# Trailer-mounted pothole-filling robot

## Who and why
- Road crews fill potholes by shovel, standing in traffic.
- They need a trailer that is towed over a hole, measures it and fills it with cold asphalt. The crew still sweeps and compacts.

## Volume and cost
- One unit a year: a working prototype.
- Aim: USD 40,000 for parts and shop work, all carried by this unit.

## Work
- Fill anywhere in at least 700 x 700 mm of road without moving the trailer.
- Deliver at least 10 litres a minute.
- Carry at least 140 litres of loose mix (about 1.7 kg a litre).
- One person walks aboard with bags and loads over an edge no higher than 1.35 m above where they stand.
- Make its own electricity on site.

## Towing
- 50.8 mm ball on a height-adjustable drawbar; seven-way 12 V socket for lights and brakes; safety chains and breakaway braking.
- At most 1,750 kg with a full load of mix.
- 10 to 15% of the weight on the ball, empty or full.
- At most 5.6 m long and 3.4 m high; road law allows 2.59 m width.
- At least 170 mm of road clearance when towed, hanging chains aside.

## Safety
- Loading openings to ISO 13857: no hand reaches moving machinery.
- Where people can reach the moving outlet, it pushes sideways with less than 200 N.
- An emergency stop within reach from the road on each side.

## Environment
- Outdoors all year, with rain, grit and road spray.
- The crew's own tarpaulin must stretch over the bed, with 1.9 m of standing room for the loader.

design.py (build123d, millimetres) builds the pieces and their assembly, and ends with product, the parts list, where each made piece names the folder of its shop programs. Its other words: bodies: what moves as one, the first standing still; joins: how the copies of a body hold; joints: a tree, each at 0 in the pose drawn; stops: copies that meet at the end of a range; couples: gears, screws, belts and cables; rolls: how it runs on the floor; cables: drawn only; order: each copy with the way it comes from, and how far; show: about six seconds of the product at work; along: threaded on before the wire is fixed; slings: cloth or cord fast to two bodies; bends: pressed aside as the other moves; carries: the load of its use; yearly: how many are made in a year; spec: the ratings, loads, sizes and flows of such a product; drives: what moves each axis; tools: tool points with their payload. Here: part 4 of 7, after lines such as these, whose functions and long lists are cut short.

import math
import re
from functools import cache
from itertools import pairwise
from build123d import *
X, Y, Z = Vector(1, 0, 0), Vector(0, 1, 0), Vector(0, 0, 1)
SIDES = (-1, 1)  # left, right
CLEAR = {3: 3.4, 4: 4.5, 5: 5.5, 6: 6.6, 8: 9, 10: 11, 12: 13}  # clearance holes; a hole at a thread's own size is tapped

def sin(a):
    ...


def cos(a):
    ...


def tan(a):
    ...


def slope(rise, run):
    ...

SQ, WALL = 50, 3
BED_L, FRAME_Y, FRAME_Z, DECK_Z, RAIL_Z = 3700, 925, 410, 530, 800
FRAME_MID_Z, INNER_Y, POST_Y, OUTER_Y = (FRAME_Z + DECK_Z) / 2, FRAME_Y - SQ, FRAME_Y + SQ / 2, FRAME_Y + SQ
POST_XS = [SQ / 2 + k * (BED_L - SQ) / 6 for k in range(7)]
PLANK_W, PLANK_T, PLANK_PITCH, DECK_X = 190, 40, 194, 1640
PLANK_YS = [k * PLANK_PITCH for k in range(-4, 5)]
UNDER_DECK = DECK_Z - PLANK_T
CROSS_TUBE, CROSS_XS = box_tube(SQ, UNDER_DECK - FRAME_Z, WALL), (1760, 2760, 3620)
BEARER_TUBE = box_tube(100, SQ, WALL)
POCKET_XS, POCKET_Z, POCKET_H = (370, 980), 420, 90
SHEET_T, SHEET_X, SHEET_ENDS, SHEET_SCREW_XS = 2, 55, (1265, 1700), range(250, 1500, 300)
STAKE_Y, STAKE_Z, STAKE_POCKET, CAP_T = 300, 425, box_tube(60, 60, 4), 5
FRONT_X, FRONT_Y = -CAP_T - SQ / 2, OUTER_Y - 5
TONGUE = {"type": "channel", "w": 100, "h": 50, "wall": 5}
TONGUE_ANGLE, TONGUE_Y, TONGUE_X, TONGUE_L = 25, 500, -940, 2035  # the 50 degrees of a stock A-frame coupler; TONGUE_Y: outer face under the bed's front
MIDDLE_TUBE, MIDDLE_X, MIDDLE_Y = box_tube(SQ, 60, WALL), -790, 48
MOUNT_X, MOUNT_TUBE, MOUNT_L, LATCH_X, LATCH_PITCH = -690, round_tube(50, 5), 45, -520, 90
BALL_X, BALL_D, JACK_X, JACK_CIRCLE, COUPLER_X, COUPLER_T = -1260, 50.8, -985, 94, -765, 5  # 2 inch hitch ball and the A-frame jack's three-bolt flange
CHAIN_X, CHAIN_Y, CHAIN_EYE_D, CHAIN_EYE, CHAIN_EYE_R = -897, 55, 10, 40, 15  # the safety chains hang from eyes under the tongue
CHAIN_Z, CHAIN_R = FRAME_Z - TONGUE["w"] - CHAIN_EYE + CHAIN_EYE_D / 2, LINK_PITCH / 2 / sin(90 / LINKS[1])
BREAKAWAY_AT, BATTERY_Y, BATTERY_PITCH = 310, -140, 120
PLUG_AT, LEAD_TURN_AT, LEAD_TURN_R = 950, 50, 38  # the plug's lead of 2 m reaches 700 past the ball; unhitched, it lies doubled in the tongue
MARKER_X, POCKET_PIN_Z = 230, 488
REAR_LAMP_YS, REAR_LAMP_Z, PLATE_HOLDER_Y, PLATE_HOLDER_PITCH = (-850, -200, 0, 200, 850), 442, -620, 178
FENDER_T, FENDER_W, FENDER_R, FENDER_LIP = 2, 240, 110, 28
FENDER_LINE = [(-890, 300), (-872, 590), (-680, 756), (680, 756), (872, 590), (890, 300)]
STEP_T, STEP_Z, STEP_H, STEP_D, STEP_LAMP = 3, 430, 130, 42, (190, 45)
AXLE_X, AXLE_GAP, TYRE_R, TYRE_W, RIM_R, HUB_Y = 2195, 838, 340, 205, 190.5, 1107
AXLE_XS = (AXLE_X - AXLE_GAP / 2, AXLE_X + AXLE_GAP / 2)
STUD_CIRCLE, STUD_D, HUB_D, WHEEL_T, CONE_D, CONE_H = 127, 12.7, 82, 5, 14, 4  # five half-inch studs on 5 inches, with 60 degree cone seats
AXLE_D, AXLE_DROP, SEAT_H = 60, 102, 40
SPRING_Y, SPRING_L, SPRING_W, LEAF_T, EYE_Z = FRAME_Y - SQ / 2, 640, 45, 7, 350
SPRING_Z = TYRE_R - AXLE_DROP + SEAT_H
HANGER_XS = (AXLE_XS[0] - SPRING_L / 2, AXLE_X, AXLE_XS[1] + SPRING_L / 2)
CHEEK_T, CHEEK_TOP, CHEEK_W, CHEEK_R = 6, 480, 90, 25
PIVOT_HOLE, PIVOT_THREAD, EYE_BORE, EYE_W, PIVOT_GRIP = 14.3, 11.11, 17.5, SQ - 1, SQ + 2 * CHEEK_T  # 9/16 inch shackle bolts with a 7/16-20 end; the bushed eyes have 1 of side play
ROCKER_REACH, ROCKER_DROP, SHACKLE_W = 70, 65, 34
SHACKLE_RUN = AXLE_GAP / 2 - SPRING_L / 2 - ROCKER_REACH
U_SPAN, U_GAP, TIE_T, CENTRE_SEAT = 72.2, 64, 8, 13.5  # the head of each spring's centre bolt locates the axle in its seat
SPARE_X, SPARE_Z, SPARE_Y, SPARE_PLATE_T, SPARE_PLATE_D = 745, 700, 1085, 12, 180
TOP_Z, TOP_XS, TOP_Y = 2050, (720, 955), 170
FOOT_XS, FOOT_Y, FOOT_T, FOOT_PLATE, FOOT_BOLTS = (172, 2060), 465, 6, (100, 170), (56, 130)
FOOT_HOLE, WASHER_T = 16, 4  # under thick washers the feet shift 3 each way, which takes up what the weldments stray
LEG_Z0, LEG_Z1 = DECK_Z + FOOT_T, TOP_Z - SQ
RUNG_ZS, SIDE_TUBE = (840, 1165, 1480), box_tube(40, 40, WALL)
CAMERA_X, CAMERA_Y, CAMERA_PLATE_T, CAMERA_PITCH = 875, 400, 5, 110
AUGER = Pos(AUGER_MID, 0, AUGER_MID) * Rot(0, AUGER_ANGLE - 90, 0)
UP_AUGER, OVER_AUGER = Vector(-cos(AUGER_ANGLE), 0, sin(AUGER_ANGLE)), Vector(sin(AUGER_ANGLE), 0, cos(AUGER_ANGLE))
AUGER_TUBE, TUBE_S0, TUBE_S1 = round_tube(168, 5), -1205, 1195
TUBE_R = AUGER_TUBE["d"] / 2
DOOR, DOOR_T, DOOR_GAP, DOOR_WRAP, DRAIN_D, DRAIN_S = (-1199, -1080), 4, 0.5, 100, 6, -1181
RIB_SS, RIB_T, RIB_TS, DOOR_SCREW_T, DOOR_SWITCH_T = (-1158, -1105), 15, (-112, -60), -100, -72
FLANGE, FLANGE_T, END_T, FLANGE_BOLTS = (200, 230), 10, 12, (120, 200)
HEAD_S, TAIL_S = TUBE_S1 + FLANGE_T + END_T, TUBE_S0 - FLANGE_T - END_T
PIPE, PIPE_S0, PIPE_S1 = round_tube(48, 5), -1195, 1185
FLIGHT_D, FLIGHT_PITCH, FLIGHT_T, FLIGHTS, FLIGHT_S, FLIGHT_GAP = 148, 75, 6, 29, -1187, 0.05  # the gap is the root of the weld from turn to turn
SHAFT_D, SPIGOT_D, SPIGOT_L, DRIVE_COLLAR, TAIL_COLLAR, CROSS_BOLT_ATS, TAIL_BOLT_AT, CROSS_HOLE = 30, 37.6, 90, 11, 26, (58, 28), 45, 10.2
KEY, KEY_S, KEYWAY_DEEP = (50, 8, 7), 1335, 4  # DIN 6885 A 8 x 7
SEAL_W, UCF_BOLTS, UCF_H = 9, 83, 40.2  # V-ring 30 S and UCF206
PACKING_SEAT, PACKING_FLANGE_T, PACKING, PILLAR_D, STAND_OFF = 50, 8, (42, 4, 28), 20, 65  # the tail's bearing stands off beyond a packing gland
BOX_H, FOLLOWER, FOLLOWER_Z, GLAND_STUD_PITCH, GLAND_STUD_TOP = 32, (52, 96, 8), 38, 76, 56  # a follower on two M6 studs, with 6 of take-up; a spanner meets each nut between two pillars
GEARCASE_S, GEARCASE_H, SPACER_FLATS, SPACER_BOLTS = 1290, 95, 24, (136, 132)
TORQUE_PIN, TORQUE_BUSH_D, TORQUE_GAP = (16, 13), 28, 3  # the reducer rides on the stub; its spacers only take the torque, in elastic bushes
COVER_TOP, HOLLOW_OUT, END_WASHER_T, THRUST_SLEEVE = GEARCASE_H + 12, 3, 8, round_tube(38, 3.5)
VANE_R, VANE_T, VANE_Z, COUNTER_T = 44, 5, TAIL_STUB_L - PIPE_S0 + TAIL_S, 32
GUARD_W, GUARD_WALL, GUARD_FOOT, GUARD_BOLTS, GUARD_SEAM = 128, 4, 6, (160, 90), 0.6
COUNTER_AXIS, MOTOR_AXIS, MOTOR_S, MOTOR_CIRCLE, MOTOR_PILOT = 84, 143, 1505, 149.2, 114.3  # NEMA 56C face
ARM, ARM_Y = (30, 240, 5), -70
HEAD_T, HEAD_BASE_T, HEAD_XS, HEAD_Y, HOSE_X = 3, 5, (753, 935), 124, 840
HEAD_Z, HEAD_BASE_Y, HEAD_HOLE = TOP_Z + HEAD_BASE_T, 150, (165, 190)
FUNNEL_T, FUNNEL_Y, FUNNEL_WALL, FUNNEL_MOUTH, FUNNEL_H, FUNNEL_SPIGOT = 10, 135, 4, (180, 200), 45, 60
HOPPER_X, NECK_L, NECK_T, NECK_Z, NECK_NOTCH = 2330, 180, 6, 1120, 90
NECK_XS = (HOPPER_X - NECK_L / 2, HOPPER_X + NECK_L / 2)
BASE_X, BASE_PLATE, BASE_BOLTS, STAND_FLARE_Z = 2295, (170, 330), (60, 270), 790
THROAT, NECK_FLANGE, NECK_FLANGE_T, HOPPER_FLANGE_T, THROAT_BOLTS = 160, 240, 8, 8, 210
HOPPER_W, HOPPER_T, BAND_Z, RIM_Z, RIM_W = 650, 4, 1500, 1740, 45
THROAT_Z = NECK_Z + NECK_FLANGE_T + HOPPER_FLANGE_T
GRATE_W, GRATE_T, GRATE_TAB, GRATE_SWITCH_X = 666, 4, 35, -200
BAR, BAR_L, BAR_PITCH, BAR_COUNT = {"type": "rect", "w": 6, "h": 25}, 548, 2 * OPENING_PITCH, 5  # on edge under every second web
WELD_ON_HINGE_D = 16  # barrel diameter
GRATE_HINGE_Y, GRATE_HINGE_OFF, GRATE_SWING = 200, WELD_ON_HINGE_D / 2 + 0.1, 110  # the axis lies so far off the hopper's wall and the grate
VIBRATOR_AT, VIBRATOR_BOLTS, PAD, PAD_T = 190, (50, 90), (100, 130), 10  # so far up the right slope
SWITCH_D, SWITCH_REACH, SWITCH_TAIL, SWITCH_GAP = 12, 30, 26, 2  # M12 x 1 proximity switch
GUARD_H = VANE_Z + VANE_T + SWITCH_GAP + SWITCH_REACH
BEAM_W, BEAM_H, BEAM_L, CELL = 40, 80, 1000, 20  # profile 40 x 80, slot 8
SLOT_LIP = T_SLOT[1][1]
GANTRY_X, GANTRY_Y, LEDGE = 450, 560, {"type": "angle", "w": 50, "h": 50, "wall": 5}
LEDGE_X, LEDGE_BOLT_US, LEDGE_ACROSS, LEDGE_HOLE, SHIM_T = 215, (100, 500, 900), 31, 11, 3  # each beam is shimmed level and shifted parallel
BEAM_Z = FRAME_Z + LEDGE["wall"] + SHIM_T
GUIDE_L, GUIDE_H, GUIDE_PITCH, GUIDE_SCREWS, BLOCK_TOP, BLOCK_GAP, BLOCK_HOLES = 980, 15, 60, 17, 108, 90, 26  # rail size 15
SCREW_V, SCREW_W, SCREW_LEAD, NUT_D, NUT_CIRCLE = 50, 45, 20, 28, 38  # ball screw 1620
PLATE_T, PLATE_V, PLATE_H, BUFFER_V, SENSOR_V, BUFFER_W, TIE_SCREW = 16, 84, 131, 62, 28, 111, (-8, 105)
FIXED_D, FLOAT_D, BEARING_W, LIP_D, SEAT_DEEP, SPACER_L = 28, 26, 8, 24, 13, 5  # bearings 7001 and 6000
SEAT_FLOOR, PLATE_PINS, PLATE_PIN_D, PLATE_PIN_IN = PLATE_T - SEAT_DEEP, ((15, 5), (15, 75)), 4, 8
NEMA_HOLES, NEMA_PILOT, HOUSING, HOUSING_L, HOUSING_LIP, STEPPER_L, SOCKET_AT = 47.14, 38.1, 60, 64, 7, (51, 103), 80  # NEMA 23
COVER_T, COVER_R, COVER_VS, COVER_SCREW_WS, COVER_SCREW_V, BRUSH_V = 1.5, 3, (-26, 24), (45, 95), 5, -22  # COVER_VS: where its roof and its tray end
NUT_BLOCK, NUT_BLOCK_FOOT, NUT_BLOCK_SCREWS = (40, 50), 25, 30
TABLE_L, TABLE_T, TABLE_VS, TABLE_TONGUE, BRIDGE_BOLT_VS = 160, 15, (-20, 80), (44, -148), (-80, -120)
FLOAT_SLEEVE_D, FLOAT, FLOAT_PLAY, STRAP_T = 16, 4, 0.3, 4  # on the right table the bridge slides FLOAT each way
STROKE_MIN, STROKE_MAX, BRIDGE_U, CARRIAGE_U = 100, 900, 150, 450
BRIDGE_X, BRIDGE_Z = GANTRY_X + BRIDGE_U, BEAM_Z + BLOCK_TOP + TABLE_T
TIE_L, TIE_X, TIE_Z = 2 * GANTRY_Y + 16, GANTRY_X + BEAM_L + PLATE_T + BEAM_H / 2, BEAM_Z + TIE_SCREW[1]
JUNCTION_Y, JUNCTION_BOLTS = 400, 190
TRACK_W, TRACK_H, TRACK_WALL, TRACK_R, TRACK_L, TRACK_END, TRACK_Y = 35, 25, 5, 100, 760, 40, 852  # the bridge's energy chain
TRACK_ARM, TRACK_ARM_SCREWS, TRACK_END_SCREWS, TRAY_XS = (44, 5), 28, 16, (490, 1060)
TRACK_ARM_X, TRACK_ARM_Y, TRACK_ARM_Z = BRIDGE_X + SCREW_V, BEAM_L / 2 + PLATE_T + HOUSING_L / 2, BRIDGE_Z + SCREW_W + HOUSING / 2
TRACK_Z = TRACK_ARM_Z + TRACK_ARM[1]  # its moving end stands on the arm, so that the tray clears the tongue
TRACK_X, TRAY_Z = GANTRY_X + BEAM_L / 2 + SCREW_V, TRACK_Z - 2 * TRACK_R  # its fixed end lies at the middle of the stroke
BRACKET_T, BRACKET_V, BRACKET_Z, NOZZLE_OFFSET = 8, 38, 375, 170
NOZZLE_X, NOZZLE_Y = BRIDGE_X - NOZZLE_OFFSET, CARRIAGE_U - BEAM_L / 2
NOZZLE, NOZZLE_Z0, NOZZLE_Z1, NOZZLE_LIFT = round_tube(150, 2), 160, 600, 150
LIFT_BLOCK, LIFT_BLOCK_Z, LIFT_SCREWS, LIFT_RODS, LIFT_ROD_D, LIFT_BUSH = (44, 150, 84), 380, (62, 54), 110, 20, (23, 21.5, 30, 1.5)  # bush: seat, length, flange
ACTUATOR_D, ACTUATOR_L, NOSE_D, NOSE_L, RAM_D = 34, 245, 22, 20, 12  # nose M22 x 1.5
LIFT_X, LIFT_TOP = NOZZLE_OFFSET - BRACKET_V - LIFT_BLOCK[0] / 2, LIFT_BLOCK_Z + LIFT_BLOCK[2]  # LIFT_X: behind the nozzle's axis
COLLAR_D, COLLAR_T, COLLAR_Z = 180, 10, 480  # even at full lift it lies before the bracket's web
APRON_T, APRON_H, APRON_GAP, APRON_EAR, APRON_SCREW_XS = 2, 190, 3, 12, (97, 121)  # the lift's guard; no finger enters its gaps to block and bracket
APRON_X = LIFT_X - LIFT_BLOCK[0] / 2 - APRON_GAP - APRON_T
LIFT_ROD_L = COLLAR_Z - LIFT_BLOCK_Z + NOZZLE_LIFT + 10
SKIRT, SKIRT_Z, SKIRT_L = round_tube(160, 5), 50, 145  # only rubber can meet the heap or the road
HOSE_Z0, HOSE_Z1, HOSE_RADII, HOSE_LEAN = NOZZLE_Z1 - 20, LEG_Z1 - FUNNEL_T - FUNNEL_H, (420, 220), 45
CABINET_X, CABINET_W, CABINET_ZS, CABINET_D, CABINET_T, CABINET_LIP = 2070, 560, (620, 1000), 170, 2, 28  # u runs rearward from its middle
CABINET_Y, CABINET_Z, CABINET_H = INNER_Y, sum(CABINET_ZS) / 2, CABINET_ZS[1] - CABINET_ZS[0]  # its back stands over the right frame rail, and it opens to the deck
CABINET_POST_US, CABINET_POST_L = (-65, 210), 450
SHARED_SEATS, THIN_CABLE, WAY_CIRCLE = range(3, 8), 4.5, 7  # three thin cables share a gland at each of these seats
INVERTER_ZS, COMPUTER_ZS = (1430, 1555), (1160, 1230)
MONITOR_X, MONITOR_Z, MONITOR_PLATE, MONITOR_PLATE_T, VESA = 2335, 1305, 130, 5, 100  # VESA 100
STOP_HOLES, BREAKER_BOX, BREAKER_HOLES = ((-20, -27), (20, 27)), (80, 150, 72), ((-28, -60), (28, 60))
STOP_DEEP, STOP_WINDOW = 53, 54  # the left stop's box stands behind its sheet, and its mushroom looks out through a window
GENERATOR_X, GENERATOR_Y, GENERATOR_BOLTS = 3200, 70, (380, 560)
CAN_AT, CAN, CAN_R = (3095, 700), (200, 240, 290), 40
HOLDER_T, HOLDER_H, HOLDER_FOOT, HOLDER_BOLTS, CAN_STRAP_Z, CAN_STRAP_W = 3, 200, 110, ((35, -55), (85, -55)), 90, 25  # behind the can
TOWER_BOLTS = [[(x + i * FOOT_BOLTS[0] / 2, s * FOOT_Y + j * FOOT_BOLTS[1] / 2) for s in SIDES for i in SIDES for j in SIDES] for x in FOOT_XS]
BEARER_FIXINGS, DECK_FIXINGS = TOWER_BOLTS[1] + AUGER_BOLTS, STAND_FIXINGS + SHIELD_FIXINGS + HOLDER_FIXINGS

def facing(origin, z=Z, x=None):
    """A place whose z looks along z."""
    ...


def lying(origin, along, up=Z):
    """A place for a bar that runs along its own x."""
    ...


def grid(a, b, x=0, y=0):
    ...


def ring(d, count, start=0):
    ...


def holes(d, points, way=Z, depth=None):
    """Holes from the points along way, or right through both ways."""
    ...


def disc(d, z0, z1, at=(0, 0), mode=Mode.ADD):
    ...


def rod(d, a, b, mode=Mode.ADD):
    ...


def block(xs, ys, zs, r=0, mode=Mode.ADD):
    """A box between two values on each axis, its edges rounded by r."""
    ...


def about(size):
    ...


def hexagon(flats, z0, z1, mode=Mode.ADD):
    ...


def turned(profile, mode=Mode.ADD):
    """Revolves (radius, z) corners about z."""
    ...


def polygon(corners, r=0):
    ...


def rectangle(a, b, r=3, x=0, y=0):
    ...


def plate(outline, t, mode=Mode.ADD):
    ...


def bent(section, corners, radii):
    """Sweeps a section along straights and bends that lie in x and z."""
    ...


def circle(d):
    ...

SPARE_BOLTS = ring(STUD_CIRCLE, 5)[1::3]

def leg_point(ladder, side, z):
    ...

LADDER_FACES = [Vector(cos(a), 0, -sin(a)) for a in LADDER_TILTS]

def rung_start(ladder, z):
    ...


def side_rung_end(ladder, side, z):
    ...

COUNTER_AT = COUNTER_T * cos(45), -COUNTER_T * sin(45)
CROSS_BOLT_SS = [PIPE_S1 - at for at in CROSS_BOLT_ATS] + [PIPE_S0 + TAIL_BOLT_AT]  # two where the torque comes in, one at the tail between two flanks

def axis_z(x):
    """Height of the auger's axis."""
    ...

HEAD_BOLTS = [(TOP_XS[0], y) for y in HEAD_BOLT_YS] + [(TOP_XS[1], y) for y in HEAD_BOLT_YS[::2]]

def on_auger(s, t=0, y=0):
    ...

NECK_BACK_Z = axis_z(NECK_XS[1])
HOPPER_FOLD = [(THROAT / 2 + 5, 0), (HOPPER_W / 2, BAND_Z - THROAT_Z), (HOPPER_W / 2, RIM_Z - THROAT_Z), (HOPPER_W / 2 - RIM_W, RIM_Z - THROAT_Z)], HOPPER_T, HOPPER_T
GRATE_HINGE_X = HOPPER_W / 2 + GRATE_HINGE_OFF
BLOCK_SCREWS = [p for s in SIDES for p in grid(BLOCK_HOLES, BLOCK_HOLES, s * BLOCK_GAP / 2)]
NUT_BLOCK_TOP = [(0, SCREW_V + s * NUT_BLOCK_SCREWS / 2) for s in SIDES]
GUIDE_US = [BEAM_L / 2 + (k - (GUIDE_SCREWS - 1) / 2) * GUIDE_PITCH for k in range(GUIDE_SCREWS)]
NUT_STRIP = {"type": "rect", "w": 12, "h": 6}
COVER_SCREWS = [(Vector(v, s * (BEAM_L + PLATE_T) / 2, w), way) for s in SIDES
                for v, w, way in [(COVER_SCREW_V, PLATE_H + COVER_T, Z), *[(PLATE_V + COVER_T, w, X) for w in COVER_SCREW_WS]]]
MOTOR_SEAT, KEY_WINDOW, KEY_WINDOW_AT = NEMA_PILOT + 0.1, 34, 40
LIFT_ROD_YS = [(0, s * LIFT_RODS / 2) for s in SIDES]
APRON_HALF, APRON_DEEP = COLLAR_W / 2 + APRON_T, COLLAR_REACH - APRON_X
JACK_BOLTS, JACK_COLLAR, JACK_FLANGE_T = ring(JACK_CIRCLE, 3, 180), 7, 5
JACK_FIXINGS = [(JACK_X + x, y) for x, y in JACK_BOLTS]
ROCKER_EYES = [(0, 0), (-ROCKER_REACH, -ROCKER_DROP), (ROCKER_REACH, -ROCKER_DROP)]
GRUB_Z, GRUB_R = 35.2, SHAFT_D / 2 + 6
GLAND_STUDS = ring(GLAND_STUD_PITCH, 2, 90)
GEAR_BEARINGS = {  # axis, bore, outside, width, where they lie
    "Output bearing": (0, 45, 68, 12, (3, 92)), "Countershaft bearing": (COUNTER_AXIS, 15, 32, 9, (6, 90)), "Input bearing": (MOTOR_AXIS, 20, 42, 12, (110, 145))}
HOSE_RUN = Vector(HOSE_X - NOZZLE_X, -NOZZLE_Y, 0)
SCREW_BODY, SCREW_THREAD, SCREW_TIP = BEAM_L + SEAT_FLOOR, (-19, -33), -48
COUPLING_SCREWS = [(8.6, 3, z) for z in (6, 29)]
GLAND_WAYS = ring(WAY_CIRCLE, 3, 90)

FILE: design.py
def gland_body():
    turned([(0, -9), (10, -9), (10, 0), (10.6, 0), (10.6, 10), (12.5, 10), (12.5, 21), (9, 27), (0, 27)])
    hexagon(25, 0, 6.5)


@cache
def make_gland():
    """Its seal, which the cap closes on the cable, is not drawn."""
    with BuildPart() as gland:
        gland_body()
        holes(14, [(0, 0)])
    return gland.part


@cache
def make_triple_gland():
    with BuildPart() as gland:
        gland_body()
        holes(THIN_CABLE + 0.2, GLAND_WAYS)
    return gland.part


@cache
def make_gland_nut():
    with BuildPart() as nut:
        hexagon(26, 0, 6)
        holes(20, [(0, 0)])
    return nut.part


@cache
def make_stop_box():
    with BuildPart() as station:
        block(about(68), about(68), (0, STOP_DEEP), 3)
        disc(29.5, STOP_DEEP, 73)
        holes(CLEAR[4], STOP_HOLES)
        holes(9, [(*p, 4) for p in STOP_HOLES], Z, 50)
    return station.part


@cache
def make_stop_button():
    with BuildPart() as button:
        turned([(0, 73), (20, 73), (20, 84), (14, 90), (0, 92)])
    return button.part


@cache
def make_reset_button():
    with BuildPart() as button:
        turned([(0, 73), (11, 73), (11, 77), (9, 78), (0, 78)])
    return button.part


@cache
def make_breaker():
    """In its own box, with a handle that takes a padlock."""
    wide, high, deep = BREAKER_BOX
    with BuildPart() as breaker:
        block(about(wide), about(high), (0, deep), 4)
        disc(48, deep, deep + 6)
        block(about(10), about(44), (deep + 6, deep + 24), 2)
        holes(7, [(0, 12, deep + 15)], X)
        holes(CLEAR[4], BREAKER_HOLES)
        holes(9, [(*p, 4) for p in BREAKER_HOLES], Z, deep)
    return breaker.part


UNIT_THREAD = 15


def post_unit(heights, w, below, above, deep):
    """A box that is bolted to the tall post from behind; y is up, z = 0 its back."""
    pitch = heights[1] - heights[0]
    block(about(w), (-below, pitch + above), (0, deep), 4)
    holes(8, [(0, 0), (0, pitch)], Z, UNIT_THREAD)


@cache
def make_inverter():
    with BuildPart() as inverter:
        post_unit(INVERTER_ZS, 110, 22, 85, 130)
        block(about(60), (110, 180), (130, 134), 1)  # keypad
        with Locations(*[(x, 210, 30) for x in range(-40, 41, 10)]):
            Box(4, 8, 40, mode=Mode.SUBTRACT)  # vents
    return inverter.part


@cache
def make_computer():
    with BuildPart() as computer:
        post_unit(COMPUTER_ZS, 60, 20, 20, 165)
        with Locations(*[(30, y, 82) for y in range(-5, 80, 10)]):
            Box(8, 4, 150, mode=Mode.SUBTRACT)  # fins
    return computer.part


@cache
def make_monitor():
    with BuildPart() as monitor:
        block(about(590), about(340), (22, 44), 4)
        block(about(400), (-120, 110), (0, 26), 8)
        block(about(566), about(316), (43, 44), mode=Mode.SUBTRACT)
        with Locations(*[(x, 90, 0) for x in range(-170, 171, 10)]):
            Box(4, 16, 4, mode=Mode.SUBTRACT)  # vents
        holes(4, grid(VESA, VESA), Z, 10)
    return monitor.part


@cache
def make_depth_camera():
    with BuildPart() as camera:
        block(about(92), about(52), (0, 30), 8)
        block(about(CAMERA_PITCH + 16), about(16), (0, 4))
        disc(22, -3, 0, (-15, 0))  # lens
        block((6, 28), about(18), (-1.5, 0))  # light source
        holes(CLEAR[5], [(s * CAMERA_PITCH / 2, 0) for s in SIDES])
    return camera.part


@cache
def make_generator():
    """Tube cradle, engine, alternator, silencer and panel; z = 0 stands on the deck."""
    hoop = [(0, 40), (-325, 40), (-325, 400), (-200, 535), (325, 535), (325, 40), (-5, 40)]
    with BuildPart() as generator:
        for s in SIDES:
            add(Pos(s * 225, 0) * Rot(0, 0, 90) * cradle(hoop))
            block(about(470), (s * GENERATOR_BOLTS[1] / 2 - 20, s * GENERATOR_BOLTS[1] / 2 + 20), (0, 32))
        block(about(440), (-130, 260), (30, 50))
        block((-170, 170), (20, 290), (50, 330), 25)
        rod(220, (0, -250, 170), (0, 30, 170))
        block((70, 200), (-200, 40), (250, 390), 30)
        block(about(450), (-205, 320), (390, 440))
        block(about(440), (-335, -290), (120, 395), 4)
        block((-238, -215), (-170, 300), (330, 420), 4)
        holes(10, grid(*GENERATOR_BOLTS), Z, 24)
    return generator.part


def cradle(corners):
    with BuildPart() as tube:
        bent(circle(25), corners, 55)
    return tube.part


@cache
def make_generator_tank():
    with BuildPart() as tank:
        extrude(Plane.YZ * polygon([(-320, 397), (-217, 397), (-217, 440), (300, 440), (300, 530), (-195, 530)], 10), amount=208, both=True)
        disc(70, 530, 552, (0, 90))
        fascia = Plane((0, -257.5, 463.5), x_dir=X, z_dir=(0, -133, 125))  # the middle of its sloping end
        extrude(fascia * rectangle(340, 130, 10), amount=-3, mode=Mode.SUBTRACT)
        for s in SIDES:
            extrude(fascia.offset(-3) * rectangle(120, 45, 5, s * 80, 28), amount=4)  # meters
            extrude(fascia.offset(-3) * rectangle(34, 40, 4, s * 32, -32), amount=8)  # switches
            extrude(Plane.YZ.offset(s * 208) * polygon([(-215, 455), (280, 455), (280, 505), (-170, 505)], 8), amount=-s * 3, mode=Mode.SUBTRACT)  # side panels
    return tank.part


CAN_NECK = Vector(-55, 70, 325)


@cache
def make_fuel_can():
    with BuildPart() as can:
        block(about(CAN[0]), about(CAN[1]), (0, CAN[2]), CAN_R)
        with BuildSketch(Plane.XY.offset(CAN[2] - CAN_R - 12)):
            Rectangle(*CAN)
            RectangleRounded(CAN[0] - 3, CAN[1] - 3, CAN_R - 1.5, mode=Mode.SUBTRACT)
        extrude(amount=4, mode=Mode.SUBTRACT)  # the seam under its shoulder
        block(about(CAN[0] + 20), (-CAN[1] / 2 - 20, 16 - CAN[1] / 2), (CAN_R + 5, CAN_STRAP_Z - 10), 8, Mode.SUBTRACT)  # the grip for pouring
        rod(48, (-35, 55, 270), CAN_NECK)
        add(Pos(25, -30) * Rot(0, 0, 90) * can_handle())
    return can.part


@cache
def make_can_spout():
    way = (CAN_NECK - Vector(-35, 55, 270)).normalized()
    with BuildPart() as spout:
        rod(52, CAN_NECK, CAN_NECK + way * 12)
        rod(20, CAN_NECK + way * 9, (-75, 100, 362))
    return spout.part


@cache
def make_can_strap():
    """It runs round the can and its holder."""
    with BuildPart() as strap:
        for grow, mode in ((1.5, Mode.ADD), (0, Mode.SUBTRACT)):
            plate(rectangle(CAN[0] + HOLDER_T + 2 * grow, CAN[1] + 2 * grow, CAN_R + grow, HOLDER_T / 2), CAN_STRAP_W, mode)
        block(about(45), (CAN[1] / 2 + 1, CAN[1] / 2 + 14), (-3, CAN_STRAP_W + 3), 2)  # its cam buckle
    return strap.part


def can_handle():
    with BuildPart() as handle:
        bent(circle(28), [(-55, 270), (-55, 335), (55, 335), (55, 270)], 30)
    return handle.part


# ---------------------------------------------------------------- where every copy stands: left before right, front before rear

OVER = Rot(180, 0, 0)


def across(x, y, z):
    """A plate that stands across the trailer; its thickness runs rearward from x."""
    return facing((x, y, z), X, Y)


def lengthwise(x, y0, y1, z):
    """A plate that stands along the trailer between y0 and y1."""
    return facing((x, max(y0, y1), z), -Y, X)


def on_each(places, points, z=0, turn=Location()):
    return [place * Pos(x, y, z) * turn for place in places for x, y in points]


TONGUES = [lying((TONGUE_X, s * (TONGUE_Y + TONGUE_X * tan(TONGUE_ANGLE)), FRAME_Z - TONGUE["w"] / 2), (cos(TONGUE_ANGLE), s * sin(TONGUE_ANGLE), 0),
                 (sin(TONGUE_ANGLE), -s * cos(TONGUE_ANGLE), 0)) for s in SIDES]
MIDDLE_Z = FRAME_Z - MIDDLE_TUBE["h"] / 2
LATCH, BATTERY = facing((LATCH_X, MIDDLE_Y - SQ / 2, MIDDLE_Z), -Y, X), facing((0, BATTERY_Y, FRAME_MID_Z), -X, -Y)
PLATE_HOLDER = across(BED_L, PLATE_HOLDER_Y, REAR_LAMP_Z)
BREAKAWAY = TONGUES[0] * Pos(BREAKAWAY_AT, 0, 0) * OVER
(TOE_X, TOE_Z), (KNEE_X, KNEE_Z) = FENDER_LINE[:2]
STEP_X = TOE_X + (KNEE_X - TOE_X) * (STEP_Z - STEP_T - TOE_Z) / (KNEE_Z - TOE_Z) - STEP_D  # from the middle of the tandem


def step_at(end, side):
    return facing((AXLE_X - end * STEP_X, side * (OUTER_Y + FENDER_W / 2), STEP_Z), Z, -end * X)


def step_lamps(end):
    return [facing((AXLE_X - end * STEP_X, s * (OUTER_Y + STEP_LAMP[0]), STEP_Z - STEP_LAMP[1]), end * X) for s in SIDES]


AT = {
    "Frame rail": [lying((SQ / 2, s * (FRAME_Y - SQ / 2), FRAME_MID_Z), X, -s * Z) for s in SIDES],
    "Front member": [lying((SQ / 2, FRAME_Y - SQ / 2, FRAME_MID_Z), -Y)],
    "Rear member": [lying((BED_L - SQ / 2, SQ / 2 - FRAME_Y, FRAME_MID_Z), Y)],
    "Cross member": [lying((x, -INNER_Y, (FRAME_Z + UNDER_DECK) / 2), Y) for x in CROSS_XS],
    "Tower bearer": [lying((x, -INNER_Y, top - SQ / 2), Y) for x, top in zip(FOOT_XS, (DECK_Z, UNDER_DECK))],
    "Auger bearer": [lying((BASE_X, -INNER_Y, UNDER_DECK - SQ / 2), Y)],
    "Tongue": TONGUES,
    "Middle tube": [Pos(MIDDLE_X, MIDDLE_Y, MIDDLE_Z)],
    "Pipe mount": [lying((MOUNT_X, MIDDLE_Y - SQ / 2, MIDDLE_Z), -Y)],
    "Coupler": [Pos(0, 0, FRAME_Z)],
    "Jack": [Pos(JACK_X, 0, FRAME_Z + COUPLER_T)],
    "Jack leg": [Pos(JACK_X, 0, FRAME_Z + COUPLER_T)],
    "Jack bolt": [Pos(x, y, FRAME_Z + COUPLER_T + JACK_FLANGE_T) for x, y in JACK_FIXINGS],
    "Chain eye": [Pos(CHAIN_X, s * CHAIN_Y, FRAME_Z - TONGUE["w"]) for s in SIDES],
    "Safety chain": [Pos(CHAIN_X, s * CHAIN_Y, CHAIN_Z) for s in SIDES],
    "Trailer plug": [TONGUES[0] * facing((PLUG_AT, TONGUE["w"] / 2 - TONGUE["wall"], 27), -Y, -X)],
    "Tongue latch": [LATCH],
    "Latch screw": on_each([LATCH], ring(LATCH_PITCH, 2), 4),
    "Breakaway battery": [BATTERY],
    "Battery screw": on_each([BATTERY], ring(BATTERY_PITCH, 2), 4),
    "Breakaway switch": [BREAKAWAY],
    "Breakaway screw": [BREAKAWAY * Pos(0, 0, 3)],
    "Breakaway nut": [BREAKAWAY * Pos(0, 0, -TONGUE["wall"]) * OVER],
    "Corner post": [lying((POST_XS[0], s * POST_Y, FRAME_Z), Z, Y) for s in SIDES],
    "Post": [lying((x, s * POST_Y, FRAME_Z), Z, s * Y) for s in SIDES for x in POST_XS[1:-1]],
    "Cabinet post": [lying((CABINET_X + u, CABINET_Y + SQ / 2, DECK_Z), Z, -Y) for u in CABINET_POST_US],
    "Gate post": [lying((POST_XS[-1], s * POST_Y, FRAME_Z), Z, Y) for s in SIDES],
    "Top rail": [lying((0, s * POST_Y, RAIL_Z - SQ / 2), X, -s * Z) for s in SIDES],
    "Rail cap": [across(-CAP_T, s * POST_Y, RAIL_Z - SQ / 2) for s in SIDES],
    "Cap nut": [across(0, s * POST_Y, RAIL_Z - SQ / 2) for s in SIDES],
    "Stake pocket": [lying((x, s * POST_Y, POCKET_Z), Z, Y) for s in SIDES for x in POCKET_XS],
    "Lock pin": [facing((x + BEARER_TUBE["w"] / 2, s * POST_Y, POCKET_PIN_Z), X, Y) for s in SIDES for x in POCKET_XS],
    "Front pocket": [lying((FRONT_X, s * STAKE_Y, POCKET_Z), Z, Y) for s in SIDES],
    "Front stake": [lying((FRONT_X, s * STAKE_Y, STAKE_Z), Z, Y) for s in SIDES],
    "Front rail": [lying((FRONT_X, -FRONT_Y, RAIL_Z - SQ / 2), Y)],
    "Front sheet": [across(-CAP_T, 0, DECK_Z)],
    "Wall washer": [facing((FRONT_X - SQ / 2, s * POST_Y, RAIL_Z - SQ / 2), -X) for s in SIDES],
    "Wall bolt": [facing((FRONT_X - SQ / 2 - 2, s * POST_Y, RAIL_Z - SQ / 2), -X) for s in SIDES],
    "Left sheet": [lengthwise(0, -FRAME_Y, SHEET_T - FRAME_Y, DECK_Z)],
    "Right sheet": [lengthwise(0, FRAME_Y, FRAME_Y - SHEET_T, DECK_Z)],
    "Sheet screw": [facing((x, s * (FRAME_Y - SHEET_T), RAIL_Z - SQ / 2), -s * Y) for s, end in zip(SIDES, SHEET_ENDS) for x in SHEET_SCREW_XS if x < end],
    "Fender": [facing((AXLE_X, s * OUTER_Y, 0), Z, s * X) for s in SIDES],
    "Fender back": [lengthwise(AXLE_X, s * OUTER_Y, s * (OUTER_Y + SHEET_T), 0) for s in SIDES],
    "Left hand step": [step_at(s, s) for s in SIDES],
    "Right hand step": [step_at(-s, s) for s in SIDES],
    "Marker lamp": [facing((MARKER_X, s * FRAME_Y, FRAME_MID_Z), s * Y) for s in SIDES] + step_lamps(-1),
    "Tail lamp": step_lamps(1),
    "Rear lamp": [across(BED_L, y, REAR_LAMP_Z) for y in REAR_LAMP_YS],
    "Plate holder": [PLATE_HOLDER],
    "Holder screw": on_each([PLATE_HOLDER], ring(PLATE_HOLDER_PITCH, 2), 4),
    "Ledge": [lying((LEDGE_X, s * (GANTRY_Y - LEDGE_ACROSS), FRAME_Z), X, up) for s, up in zip(SIDES, (-Y, Z))],
    "Chain tray": [Pos(TRAY_XS[0], INNER_Y - LEDGE["w"], TRAY_Z - LEDGE["wall"])],
    "Edge plank": [Pos(DECK_X, y, DECK_Z - PLANK_T / 2) for y in PLANK_YS[::8]],
    "Deck screw": [Pos(x, y, DECK_Z) for y in PLANK_YS for x in CROSS_XS],
}
PLANKS = ["Left outer plank", "Left mid plank", "Left inner plank", "Centre plank", "Right inner plank", "Right mid plank", "Right outer plank"]
AT |= {name: [Pos(DECK_X, y, DECK_Z - PLANK_T / 2)] for name, y in zip(PLANKS, PLANK_YS[1:])}

# Running gear
WHEELS = [facing((x, s * HUB_Y, TYRE_R), s * Y, X) for s in SIDES for x in AXLE_XS]
SPARE = facing((SPARE_X, SPARE_Y, SPARE_Z), Y, X)
CHEEK_YS = [(FRAME_Y, FRAME_Y + CHEEK_T), (INNER_Y - CHEEK_T, INNER_Y)]
SHACKLE_ENDS = [[(AXLE_X + e * (ROCKER_REACH + SHACKLE_RUN), EYE_Z), (AXLE_X + e * ROCKER_REACH, EYE_Z - ROCKER_DROP)] for e in SIDES]
PIVOTS = [(x, EYE_Z) for x in HANGER_XS] + SHACKLE_ENDS[0] + SHACKLE_ENDS[1]
SEATS, ROCKERS = [Pos(x, s * SPRING_Y, SPRING_Z) for s in SIDES for x in AXLE_XS], [facing((AXLE_X, s * SPRING_Y, EYE_Z), -Y, X) for s in SIDES]
AT |= {
    "Hanger cheek": [lengthwise(x, s * y0, s * y1, EYE_Z) for s in SIDES for y0, y1 in CHEEK_YS for x in HANGER_XS],
    "Leaf spring": SEATS,
    "Centre bolt": on_each(SEATS, [(0, 0)], 0, OVER),
    "Centre nut": on_each(SEATS, [(0, 0)], 4 * LEAF_T),
    "Equaliser": ROCKERS,
    "Eye bush": [seat * facing((e * SPRING_L / 2, EYE_W / 2, EYE_Z - SPRING_Z), -Y) for seat in SEATS for e in SIDES] + on_each(ROCKERS, ROCKER_EYES, -EYE_W / 2),
    "Shackle": [facing(((x0 + x1) / 2, max(s * y0, s * y1), (z0 + z1) / 2), -Y, (x1 - x0, 0, z1 - z0)) for s in SIDES for y0, y1 in CHEEK_YS for (x0, z0), (x1, z1) in SHACKLE_ENDS],
    "Spring bolt": [facing((x, s * (FRAME_Y + CHEEK_T), z), s * Y) for s in SIDES for x, z in PIVOTS],
    "Spring nut": [facing((x, s * (INNER_Y - CHEEK_T), z), -s * Y) for s in SIDES for x, z in PIVOTS],
    "Axle": [facing((x, 0, TYRE_R), -Y, X) for x in AXLE_XS],
    "U bolt": on_each(SEATS, [(0, s * U_GAP / 2) for s in SIDES], -SEAT_H),
    "Tie plate": on_each(SEATS, [(0, 0)], 4 * LEAF_T),
    "Axle nut": on_each(SEATS, grid(U_SPAN, U_GAP), 4 * LEAF_T + TIE_T),
    "Hub": WHEELS,
    "Rim": WHEELS + [SPARE],
    "Tyre": WHEELS + [SPARE],
    "Wheel nut": on_each(WHEELS, ring(STUD_CIRCLE, 5), WHEEL_T),
    "Spare arm": [lying((POST_XS[1], OUTER_Y, SPARE_Z), Y)],
    "Spare plate": [SPARE * Pos(0, 0, -SPARE_PLATE_T)],
    "Spare bolt": on_each([SPARE], SPARE_BOLTS, WHEEL_T),
}


# Tower
def legs_of(ladder):
    run, face = [leg_point(ladder, s, LEG_Z1) - leg_point(ladder, s, LEG_Z0) for s in SIDES], LADDER_FACES[ladder]
    return [lying(leg_point(ladder, -1, LEG_Z1), -run[0], -face), lying(leg_point(ladder, 1, LEG_Z0), run[1], face)]


LEVELS, ENDS = ("Low", "Mid", "High"), ("front", "rear")
CAMERA_Z = RUNG_ZS[1] + SIDE_TUBE["h"] / 2 + CAMERA_PLATE_T
AT |= {f"{level} {end} rung": [lying(rung_start(k, z), Y, LADDER_FACES[k])] for k, end in enumerate(ENDS) for level, z in zip(LEVELS, RUNG_ZS)}
AT |= {f"{level} side rung": [Pos(side_rung_end(0, s, z)) for s in SIDES] for level, z in zip(LEVELS[1:], RUNG_ZS[1:])}
AT |= {
    "Front leg": legs_of(0),
    "Rear leg": legs_of(1),
    "Top bar": [lying((x, -TOP_Y - SQ / 2, TOP_Z - SQ / 2), Y) for x in TOP_XS],
    "Top link": [Pos(TOP_XS[0] + SQ / 2, s * TOP_Y, TOP_Z - SQ / 2) for s in SIDES],
    "Tower foot": [Pos(x, s * FOOT_Y, DECK_Z) for x in FOOT_XS for s in SIDES],
    "Foot washer": [Pos(x, y, LEG_Z0) for x, y in TOWER_BOLTS[0] + BEARER_FIXINGS],
    "Sill bolt": [Pos(x, y, LEG_Z0 + WASHER_T) for x, y in TOWER_BOLTS[0]],
    "Sill nut": [facing((x, y, DECK_Z - SQ), -Z) for x, y in TOWER_BOLTS[0]],
    "Deck sleeve": [Pos(x, y, UNDER_DECK) for x, y in BEARER_FIXINGS],
    "Bearer bolt": [Pos(x, y, LEG_Z0 + WASHER_T) for x, y in BEARER_FIXINGS],
    "Bearer nut": [facing((x, y, UNDER_DECK - SQ), -Z) for x, y in BEARER_FIXINGS],
    "Camera plate": [Pos(CAMERA_X, CAMERA_Y, CAMERA_Z - CAMERA_PLATE_T)],
    "Depth camera": [Pos(CAMERA_X, CAMERA_Y, CAMERA_Z)],
    "Camera screw": [Pos(CAMERA_X + s * CAMERA_PITCH / 2, CAMERA_Y, CAMERA_Z + 4) for s in SIDES],
}


# Auger
END_PLATES = [on_auger(HEAD_S - END_T), on_auger(TAIL_S + END_T) * OVER]
HEAD_FACE, TAIL_FACE = on_each(END_PLATES, [(0, 0)], END_T)
UNITS = [HEAD_FACE, TAIL_FACE * Pos(0, 0, STAND_OFF)]
GEARCASE, MOTOR = on_auger(GEARCASE_S), on_auger(MOTOR_S, MOTOR_AXIS)
GRATE_SWITCH = facing((HOPPER_X + GRATE_SWITCH_X, HOPPER_W / 2 + 26, RIM_Z - SWITCH_GAP - SWITCH_REACH), -Z, X)
GRATE_AXIS = Vector(HOPPER_X + GRATE_HINGE_X, 0, RIM_Z - GRATE_HINGE_OFF)
GRATE_HINGES = [lying(GRATE_AXIS + Vector(0, s * GRATE_HINGE_Y, -WELD_ON_HINGE_D / 2), s * X) for s in SIDES]  # their pins point apart, so that the grate can't be lifted off

SLOPE_LEAN = slope(HOPPER_W / 2 - HOPPER_FOLD[0][0][0], BAND_Z - THROAT_Z)
VIBRATOR = facing((HOPPER_X, HOPPER_FOLD[0][0][0], THROAT_Z), (0, cos(SLOPE_LEAN), -sin(SLOPE_LEAN)), X) * Pos(0, -VIBRATOR_AT, PAD_T)
AT |= {name: [GEARCASE * Pos(t, 0, z) for z in heights] for name, (t, _, _, _, heights) in GEAR_BEARINGS.items()}
AT |= {
    "Auger tube": [on_auger(TUBE_S0)],
    "Tube flange": [on_auger(TUBE_S1), on_auger(TUBE_S0 - FLANGE_T)],
    "Cable arm": [on_auger(TUBE_S1 + FLANGE_T, -FLANGE[0] / 2, ARM_Y) * Rot(0, 180, 0)],
    "Head plate": END_PLATES[:1],
    "Tail plate": END_PLATES[1:],
    "Shaft seal": [on_auger(PIPE_S1 + DRIVE_COLLAR)],
    "Flange screw": on_each([HEAD_FACE, TAIL_FACE], grid(*FLANGE_BOLTS)),
    "Packing gland": [TAIL_FACE],
    "Packing": [TAIL_FACE],
    "Gland follower": [TAIL_FACE],
    "Follower nut": on_each([TAIL_FACE], GLAND_STUDS, FOLLOWER_Z + FOLLOWER[2]),
    "Bearing pillar": on_each([TAIL_FACE], grid(UCF_BOLTS, UCF_BOLTS), PACKING_FLANGE_T),
    "Bearing housing": UNITS,
    "Bearing outer ring": UNITS,
    "Bearing inner ring": UNITS,
    "Bearing bolt": on_each(UNITS[:1], grid(UCF_BOLTS, UCF_BOLTS), 14),
    "Tail bolt": on_each(UNITS[1:], grid(UCF_BOLTS, UCF_BOLTS), 14),
    "Grub screw": [unit * facing(way * GRUB_R + Z * GRUB_Z, way) for unit in UNITS for way in (Y, -X)],
    "Screw pipe": [on_auger(PIPE_S0)],
    "Flight": [on_auger(FLIGHT_S + k * FLIGHT_PITCH) for k in range(FLIGHTS)],
    "Drive stub": [on_auger(PIPE_S1)],
    "Tail stub": [on_auger(PIPE_S0) * OVER],
    "Cross bolt": [AUGER * facing((0, PIPE["d"] / 2, s), Y, X) for s in CROSS_BOLT_SS],
    "Cross nut": [AUGER * facing((0, -PIPE["d"] / 2, s), -Y, X) for s in CROSS_BOLT_SS],
    "Shaft key": [AUGER * facing((SHAFT_D / 2 - KEYWAY_DEEP, 0, KEY_S), X, Z)],
    "Thrust sleeve": [UNITS[0] * Pos(0, 0, UCF_H)],
    "Torque bush": on_each(END_PLATES[:1], grid(*SPACER_BOLTS)),
    "Drive spacer": on_each([HEAD_FACE], grid(*SPACER_BOLTS), TORQUE_GAP),
    "Spacer screw": on_each([GEARCASE], grid(*SPACER_BOLTS), -18, OVER),
    "Gearcase": [GEARCASE],
    "Motor adapter": [GEARCASE * Pos(MOTOR_AXIS, 0)],
    "Output gear": [GEARCASE],
    "Countershaft": [GEARCASE * Pos(COUNTER_AXIS, 0)],
    "Input pinion": [GEARCASE * Pos(MOTOR_AXIS, 0)],
    "End washer": [GEARCASE * Pos(0, 0, COVER_TOP)],
    "End screw": [GEARCASE * Pos(0, 0, COVER_TOP + END_WASHER_T)],
    "Shaft cap": [GEARCASE * Pos(0, 0, COVER_TOP - 2)],
    "Motor frame": [MOTOR],
    "Motor cowl": [MOTOR],
    "Motor stator": [MOTOR],
    "Motor rotor": [MOTOR],
    "Motor bolt": on_each([MOTOR], ring(MOTOR_CIRCLE, 4, 45), -12, OVER),
    "Counter vane": [TAIL_FACE * Pos(0, 0, VANE_Z)],
    "Vane screw": [TAIL_FACE * Pos(0, 0, VANE_Z + VANE_T)],
    "Tail guard": [TAIL_FACE],
    "Left tail guard": [TAIL_FACE],
    "Guard washer": on_each([TAIL_FACE], grid(*GUARD_BOLTS), GUARD_FOOT),
    "Guard screw": on_each([TAIL_FACE], grid(*GUARD_BOLTS), GUARD_FOOT + 1.6),
    "Turn counter": [TAIL_FACE * Pos(*COUNTER_AT, GUARD_H)],
    "Switch nut": [TAIL_FACE * Pos(*COUNTER_AT, GUARD_H - GUARD_WALL) * OVER],
    "Head base": [Pos(HOSE_X, 0, TOP_Z)],
    "Head front": [across(HEAD_XS[0], 0, HEAD_Z)],
    "Head rear": [across(HEAD_XS[1] - HEAD_T, 0, HEAD_Z)],
    "Head side": [lengthwise(HEAD_XS[0] + HEAD_T, s * HEAD_Y, s * (HEAD_Y - HEAD_T), HEAD_Z) for s in SIDES],
    "Head shoulder": [lying((HEAD_XS[0] + HEAD_T, s * (HEAD_Y + TUBE_R) / 2, axis_z(HEAD_XS[0] + HEAD_T)), -UP_AUGER, OVER_AUGER) for s in SIDES],
    "Funnel": [Pos(HOSE_X, 0, LEG_Z1)],
    "Head bolt": [Pos(x, y, HEAD_Z) for x, y in HEAD_BOLTS],
    "Head washer": [facing((x, y, LEG_Z1 - FUNNEL_T), -Z) for x, y in HEAD_BOLTS],
    "Head nut": [facing((x, y, LEG_Z1 - FUNNEL_T - 2), -Z) for x, y in HEAD_BOLTS],
    "Auger foot": [Pos(BASE_X, 0, DECK_Z)],
    "Auger stand": [across(NECK_XS[0] - NECK_T, 0, LEG_Z0)],
    "Neck side": [lengthwise(NECK_XS[0], s * TUBE_R, s * (TUBE_R + NECK_T), LEG_Z0) for s in SIDES],
    "Neck back": [across(NECK_XS[1], 0, NECK_BACK_Z)],
    "Cleanout door": [AUGER * facing((0, 0, sum(DOOR) / 2), X, Y)],
    "Door rib": [AUGER * facing((0, 0, s - RIB_T / 2), Z, -Y) for s in RIB_SS],
    "Door screw": [AUGER * facing((DOOR_SCREW_T, side * (TUBE_R + NECK_T), s), side * Y) for side in SIDES for s in RIB_SS],
    "Door switch": [AUGER * facing((DOOR_SWITCH_T, TUBE_R + NECK_T, RIB_SS[0]), Y)],
    "Neck flange": [Pos(HOPPER_X, 0, NECK_Z)],
    "Hopper flange": [Pos(HOPPER_X, 0, NECK_Z + NECK_FLANGE_T)],
    "Throat screw": [facing((x, y, NECK_Z), -Z) for x, y in grid(THROAT_BOLTS, THROAT_BOLTS, HOPPER_X)],
    "Throat nut": [Pos(x, y, THROAT_Z) for x, y in grid(THROAT_BOLTS, THROAT_BOLTS, HOPPER_X)],
    "Hopper side": [Pos(HOPPER_X, 0, THROAT_Z) * Rot(0, 0, 90 * k) for k in range(4)],
    "Grate": [Pos(HOPPER_X, 0, RIM_Z)],
    "Grate bar": [lying((HOPPER_X + (k - (BAR_COUNT - 1) / 2) * BAR_PITCH, -BAR_L / 2, RIM_Z - BAR["h"] / 2), Y) for k in range(BAR_COUNT)],
    "Hinge pin": GRATE_HINGES,
    "Hinge ring": GRATE_HINGES,
    "Hinge socket": GRATE_HINGES,
    "Vibrator pad": [VIBRATOR * Pos(0, 0, -PAD_T)],
    "Vibrator": [VIBRATOR],
    "Vibrator screw": on_each([VIBRATOR], grid(*VIBRATOR_BOLTS), 8),
    "Switch tab": [lying((HOPPER_X + GRATE_SWITCH_X, HOPPER_W / 2, GRATE_SWITCH.position.Z), Y)],
    "Grate switch": [GRATE_SWITCH],
}

# Gantry: the left, the right and the cross module, each with the side its screw lies on and its slider's place
MODULES = [(Pos(GANTRY_X, s * GANTRY_Y, BEAM_Z), s, BRIDGE_U) for s in SIDES] + [(lying((BRIDGE_X, -BEAM_L / 2, BRIDGE_Z), Y), -1, CARRIAGE_U)]
MOTOR_U = BEAM_L + PLATE_T + HOUSING_L


def in_modules(points, z=Z, x=X, riding=False, modules=MODULES):
    """Places at (u, v, w) in each module; riding ones count u from the slider."""
    return [base * facing((u + riding * slider, side * v, w), z, x) for base, side, slider in modules for u, v, w in points]


def on_screws(us, way=X, riding=False):
    return in_modules([(u, SCREW_V, SCREW_W) for u in us], way, way.X * Y, riding)


def end_plates(u):
    return in_modules([(u, 0, 0)], X, Y)


def outward(u):
    """Places on each screw's axis whose y looks away from the beam."""
    return [base * facing((u, side * SCREW_V, SCREW_W), X, -side * Z) for base, side, _ in MODULES]


def both_ends(points, inset, way):
    """Places on both end plates of each module; way = 1 looks outward."""
    return [base * facing((BEAM_L / 2 + e * (BEAM_L / 2 + inset), side * v, w), e * way * X, Y) for base, side, _ in MODULES for e in SIDES for v, w in points]


NUT_SEATS, COUPLINGS = on_screws([NUT_BLOCK[0] / 2], -X, True), outward(BEAM_L + PLATE_T + 22)
HOUSINGS, COVERS = outward(BEAM_L + PLATE_T), [base * facing((BEAM_L / 2, 0, 0), Z, side * Y) for base, side, _ in MODULES]
BRUSHES = in_modules([(BEAM_L / 2, BRUSH_V, PLATE_H)])
CHAIN_ENDS, CHAIN_ARM = [Pos(TRACK_X, TRACK_Y, TRAY_Z), Pos(TRACK_ARM_X, TRACK_Y, TRACK_Z)], Pos(TRACK_ARM_X, TRACK_ARM_Y, TRACK_ARM_Z)
STEPPERS = [base * facing((MOTOR_U, side * SCREW_V, SCREW_W), -X, -side * Z) for base, side, _ in MODULES]
LEDGE_FIXINGS, BRIDGE_FIXINGS = [(GANTRY_X + u, s * GANTRY_Y) for s in SIDES for u in LEDGE_BOLT_US], [(BRIDGE_X, s * (GANTRY_Y + v)) for s in SIDES for v in BRIDGE_BOLT_VS]
JUNCTION = Pos(TIE_X, JUNCTION_Y, TIE_Z + BEAM_W / 2)
JUNCTION_FIXINGS = [(-CELL, s * JUNCTION_BOLTS / 2) for s in SIDES]
LIFT = Pos(NOZZLE_X + LIFT_X, NOZZLE_Y)
STRAP_ZS = BRIDGE_Z - TABLE_T - STRAP_T, BRIDGE_Z - TABLE_T - FLOAT_PLAY - STRAP_T
AT |= {
    "Gantry beam": [base * lying((BEAM_L * (side < 0), 0, BEAM_H / 2), side * X) for base, side, _ in MODULES],
    "Nut strip": in_modules([((BEAM_L - GUIDE_L) / 2, 0, BEAM_H - SLOT_LIP - NUT_STRIP["h"] / 2)]),
    "Guide rail": in_modules([(BEAM_L / 2, 0, BEAM_H)]),
    "Rail screw": in_modules([(u, 0, BEAM_H + GUIDE_H - 5.3) for u in GUIDE_US]),
    "Guide block": in_modules([(s * BLOCK_GAP / 2, 0, BEAM_H) for s in SIDES], riding=True),
    "Idler plate": end_plates(-PLATE_T)[::2],
    "Right idler plate": end_plates(-PLATE_T)[1:2],
    "Motor plate": end_plates(BEAM_L)[::2],
    "Right motor plate": end_plates(BEAM_L)[1:2],
    "Plate pin": both_ends(PLATE_PINS, -PLATE_PIN_IN, 1),
    "Beam screw": both_ends([(0, BEAM_H / 2 + s * CELL) for s in SIDES], PLATE_T, 1),
    "Buffer": both_ends([(BUFFER_V, BUFFER_W)], 0, -1),
    "Limit switch": both_ends([(SENSOR_V, BUFFER_W)], PLATE_T, 1),
    "Ball screw": on_screws([SCREW_BODY], -X),
    "Ball nut": NUT_SEATS,
    "Nut block": NUT_SEATS,
    "Nut screw": on_each(NUT_SEATS, ring(NUT_CIRCLE, 4, 45), -10, OVER),
    "Floating inner ring": on_screws([-BEARING_W]),
    "Floating outer ring": on_screws([-BEARING_W]),
    "Circlip": on_screws([-BEARING_W], -X),
    "Fixed inner ring": on_screws([SCREW_BODY, SCREW_BODY + BEARING_W]),
    "Fixed outer ring": on_screws([SCREW_BODY, SCREW_BODY + BEARING_W]),
    "Bearing spacer": on_screws([SCREW_BODY + 2 * BEARING_W]),
    "Lock nut": on_screws([SCREW_BODY + 2 * BEARING_W + SPACER_L]),
    "Motor housing": HOUSINGS,
    "Housing screw": on_each(HOUSINGS, grid(NEMA_HOLES, NEMA_HOLES), -PLATE_T, OVER),
    "Window plug": [housing * facing((0, HOUSING / 2, KEY_WINDOW_AT), Y) for housing in HOUSINGS],
    "Axis cover": COVERS,
    "Cover screw": [cover * facing(point, way) for cover in COVERS for point, way in COVER_SCREWS],
    "Side brush": BRUSHES[:2],
    "Cross brush": BRUSHES[2:],
    "Coupling": COUPLINGS,
    "Coupling screw": [coupling * facing(p, Y) for coupling in COUPLINGS for p in COUPLING_SCREWS],
    "Stepper": STEPPERS,
    "Stepper rotor": STEPPERS,
    "Stepper screw": on_each(STEPPERS, grid(NEMA_HOLES, NEMA_HOLES), -5, OVER),
    "Bridge table": [Pos(BRIDGE_X, -GANTRY_Y, BRIDGE_Z) * OVER, Pos(BRIDGE_X, GANTRY_Y, BRIDGE_Z - TABLE_T)],
    "Table screw": in_modules([(u, v, BLOCK_TOP + TABLE_T) for u, v in BLOCK_SCREWS], riding=True, modules=MODULES[:2]),
    "Nozzle bracket": [Pos(BRIDGE_X, NOZZLE_Y, BRIDGE_Z + BLOCK_TOP)],
    "Bracket screw": in_modules([(u, v, BLOCK_TOP + BRACKET_T) for u, v in BLOCK_SCREWS], riding=True, modules=MODULES[2:]),
    "Block screw": [place for module, t in zip(MODULES, (TABLE_T, TABLE_T, BRACKET_T))
                    for place in in_modules([(u, v, BLOCK_TOP + t) for u, v in NUT_BLOCK_TOP], riding=True, modules=[module])],
    "Ledge nut": [facing((x, y, BEAM_Z + SLOT_LIP), -Z, X) for x, y in LEDGE_FIXINGS],
    "Beam shim": [Pos(x, y, BEAM_Z - SHIM_T) for x, y in LEDGE_FIXINGS],
    "Ledge washer": [facing((x, y, FRAME_Z), -Z) for x, y in LEDGE_FIXINGS],
    "Ledge screw": [facing((x, y, FRAME_Z - 2), -Z) for x, y in LEDGE_FIXINGS],
    "Bridge nut": [facing((x, y, BRIDGE_Z + SLOT_LIP), -Z, Y) for x, y in BRIDGE_FIXINGS],
    "Float sleeve": [Pos(x, y, STRAP_ZS[1] + STRAP_T) for x, y in BRIDGE_FIXINGS[2:]],
    "Bridge strap": [Pos(BRIDGE_X, s * (GANTRY_Y + sum(BRIDGE_BOLT_VS) / 2), z) for s, z in zip(SIDES, STRAP_ZS)],
    "Bridge screw": [facing((x, y, STRAP_ZS[y > 0]), -Z) for x, y in BRIDGE_FIXINGS],
    "Chain arm": [CHAIN_ARM],
    "Arm screw": on_each([CHAIN_ARM], ring(TRACK_ARM_SCREWS, 2), TRACK_ARM[1]),
    "Chain end": CHAIN_ENDS,
    "Chain screw": on_each(CHAIN_ENDS, ring(TRACK_END_SCREWS, 2), -TRACK_ARM[1], OVER),
    "Gantry tie": [lying((TIE_X, -TIE_L / 2, TIE_Z), Y, X)],
    "Tie nut": in_modules([(BEAM_L + PLATE_T + SLOT_LIP, *TIE_SCREW)], -X, Y, modules=MODULES[:2]),
    "Tie screw": in_modules([(BEAM_L, *TIE_SCREW)], -X, Y, modules=MODULES[:2]),
    "Junction box": [JUNCTION],
    "Junction nut": on_each([JUNCTION], JUNCTION_FIXINGS, -SLOT_LIP, Rot(0, 0, 90)),
    "Junction screw": on_each([JUNCTION], JUNCTION_FIXINGS, 5),
    "Lift block": [LIFT * Pos(0, 0, LIFT_BLOCK_Z)],
    "Lift screw": [facing((BRIDGE_X - BRACKET_V + BRACKET_T, y, z), X) for y, z in grid(*LIFT_SCREWS, NOZZLE_Y, (LIFT_BLOCK_Z + LIFT_TOP) / 2)],
    "Lift bush": on_each([LIFT], LIFT_ROD_YS, LIFT_TOP) + on_each([LIFT], LIFT_ROD_YS, LIFT_BLOCK_Z, OVER),
    "Lift actuator": [LIFT * Pos(0, 0, LIFT_TOP - NOSE_L)],
    "Lift ram": [LIFT * Pos(0, 0, LIFT_TOP - NOSE_L)],
    "Ram nut": [LIFT * Pos(0, 0, COLLAR_Z + COLLAR_T)],
    "Lift rod": on_each([LIFT], LIFT_ROD_YS, COLLAR_Z - LIFT_ROD_L),
    "Rod screw": on_each([LIFT], LIFT_ROD_YS, COLLAR_Z + COLLAR_T),
    "Nozzle": [Pos(NOZZLE_X, NOZZLE_Y, NOZZLE_Z0)],
    "Nozzle collar": [Pos(NOZZLE_X, NOZZLE_Y, COLLAR_Z)],
    "Lift guard": [across(NOZZLE_X + APRON_X, NOZZLE_Y, COLLAR_Z - APRON_H / 2)],
    "Lift guard screw": [facing((NOZZLE_X + x, NOZZLE_Y + s * APRON_HALF, COLLAR_Z + COLLAR_T / 2), s * Y) for s in SIDES for x in APRON_SCREW_XS],
    "Nozzle skirt": [Pos(NOZZLE_X, NOZZLE_Y, SKIRT_Z)],
    "Skirt clamp": [Pos(NOZZLE_X, NOZZLE_Y, NOZZLE_Z0 + 14) * Rot(0, 0, 180)],
    "Hose": [lying((NOZZLE_X, NOZZLE_Y, HOSE_Z0), HOSE_RUN)],
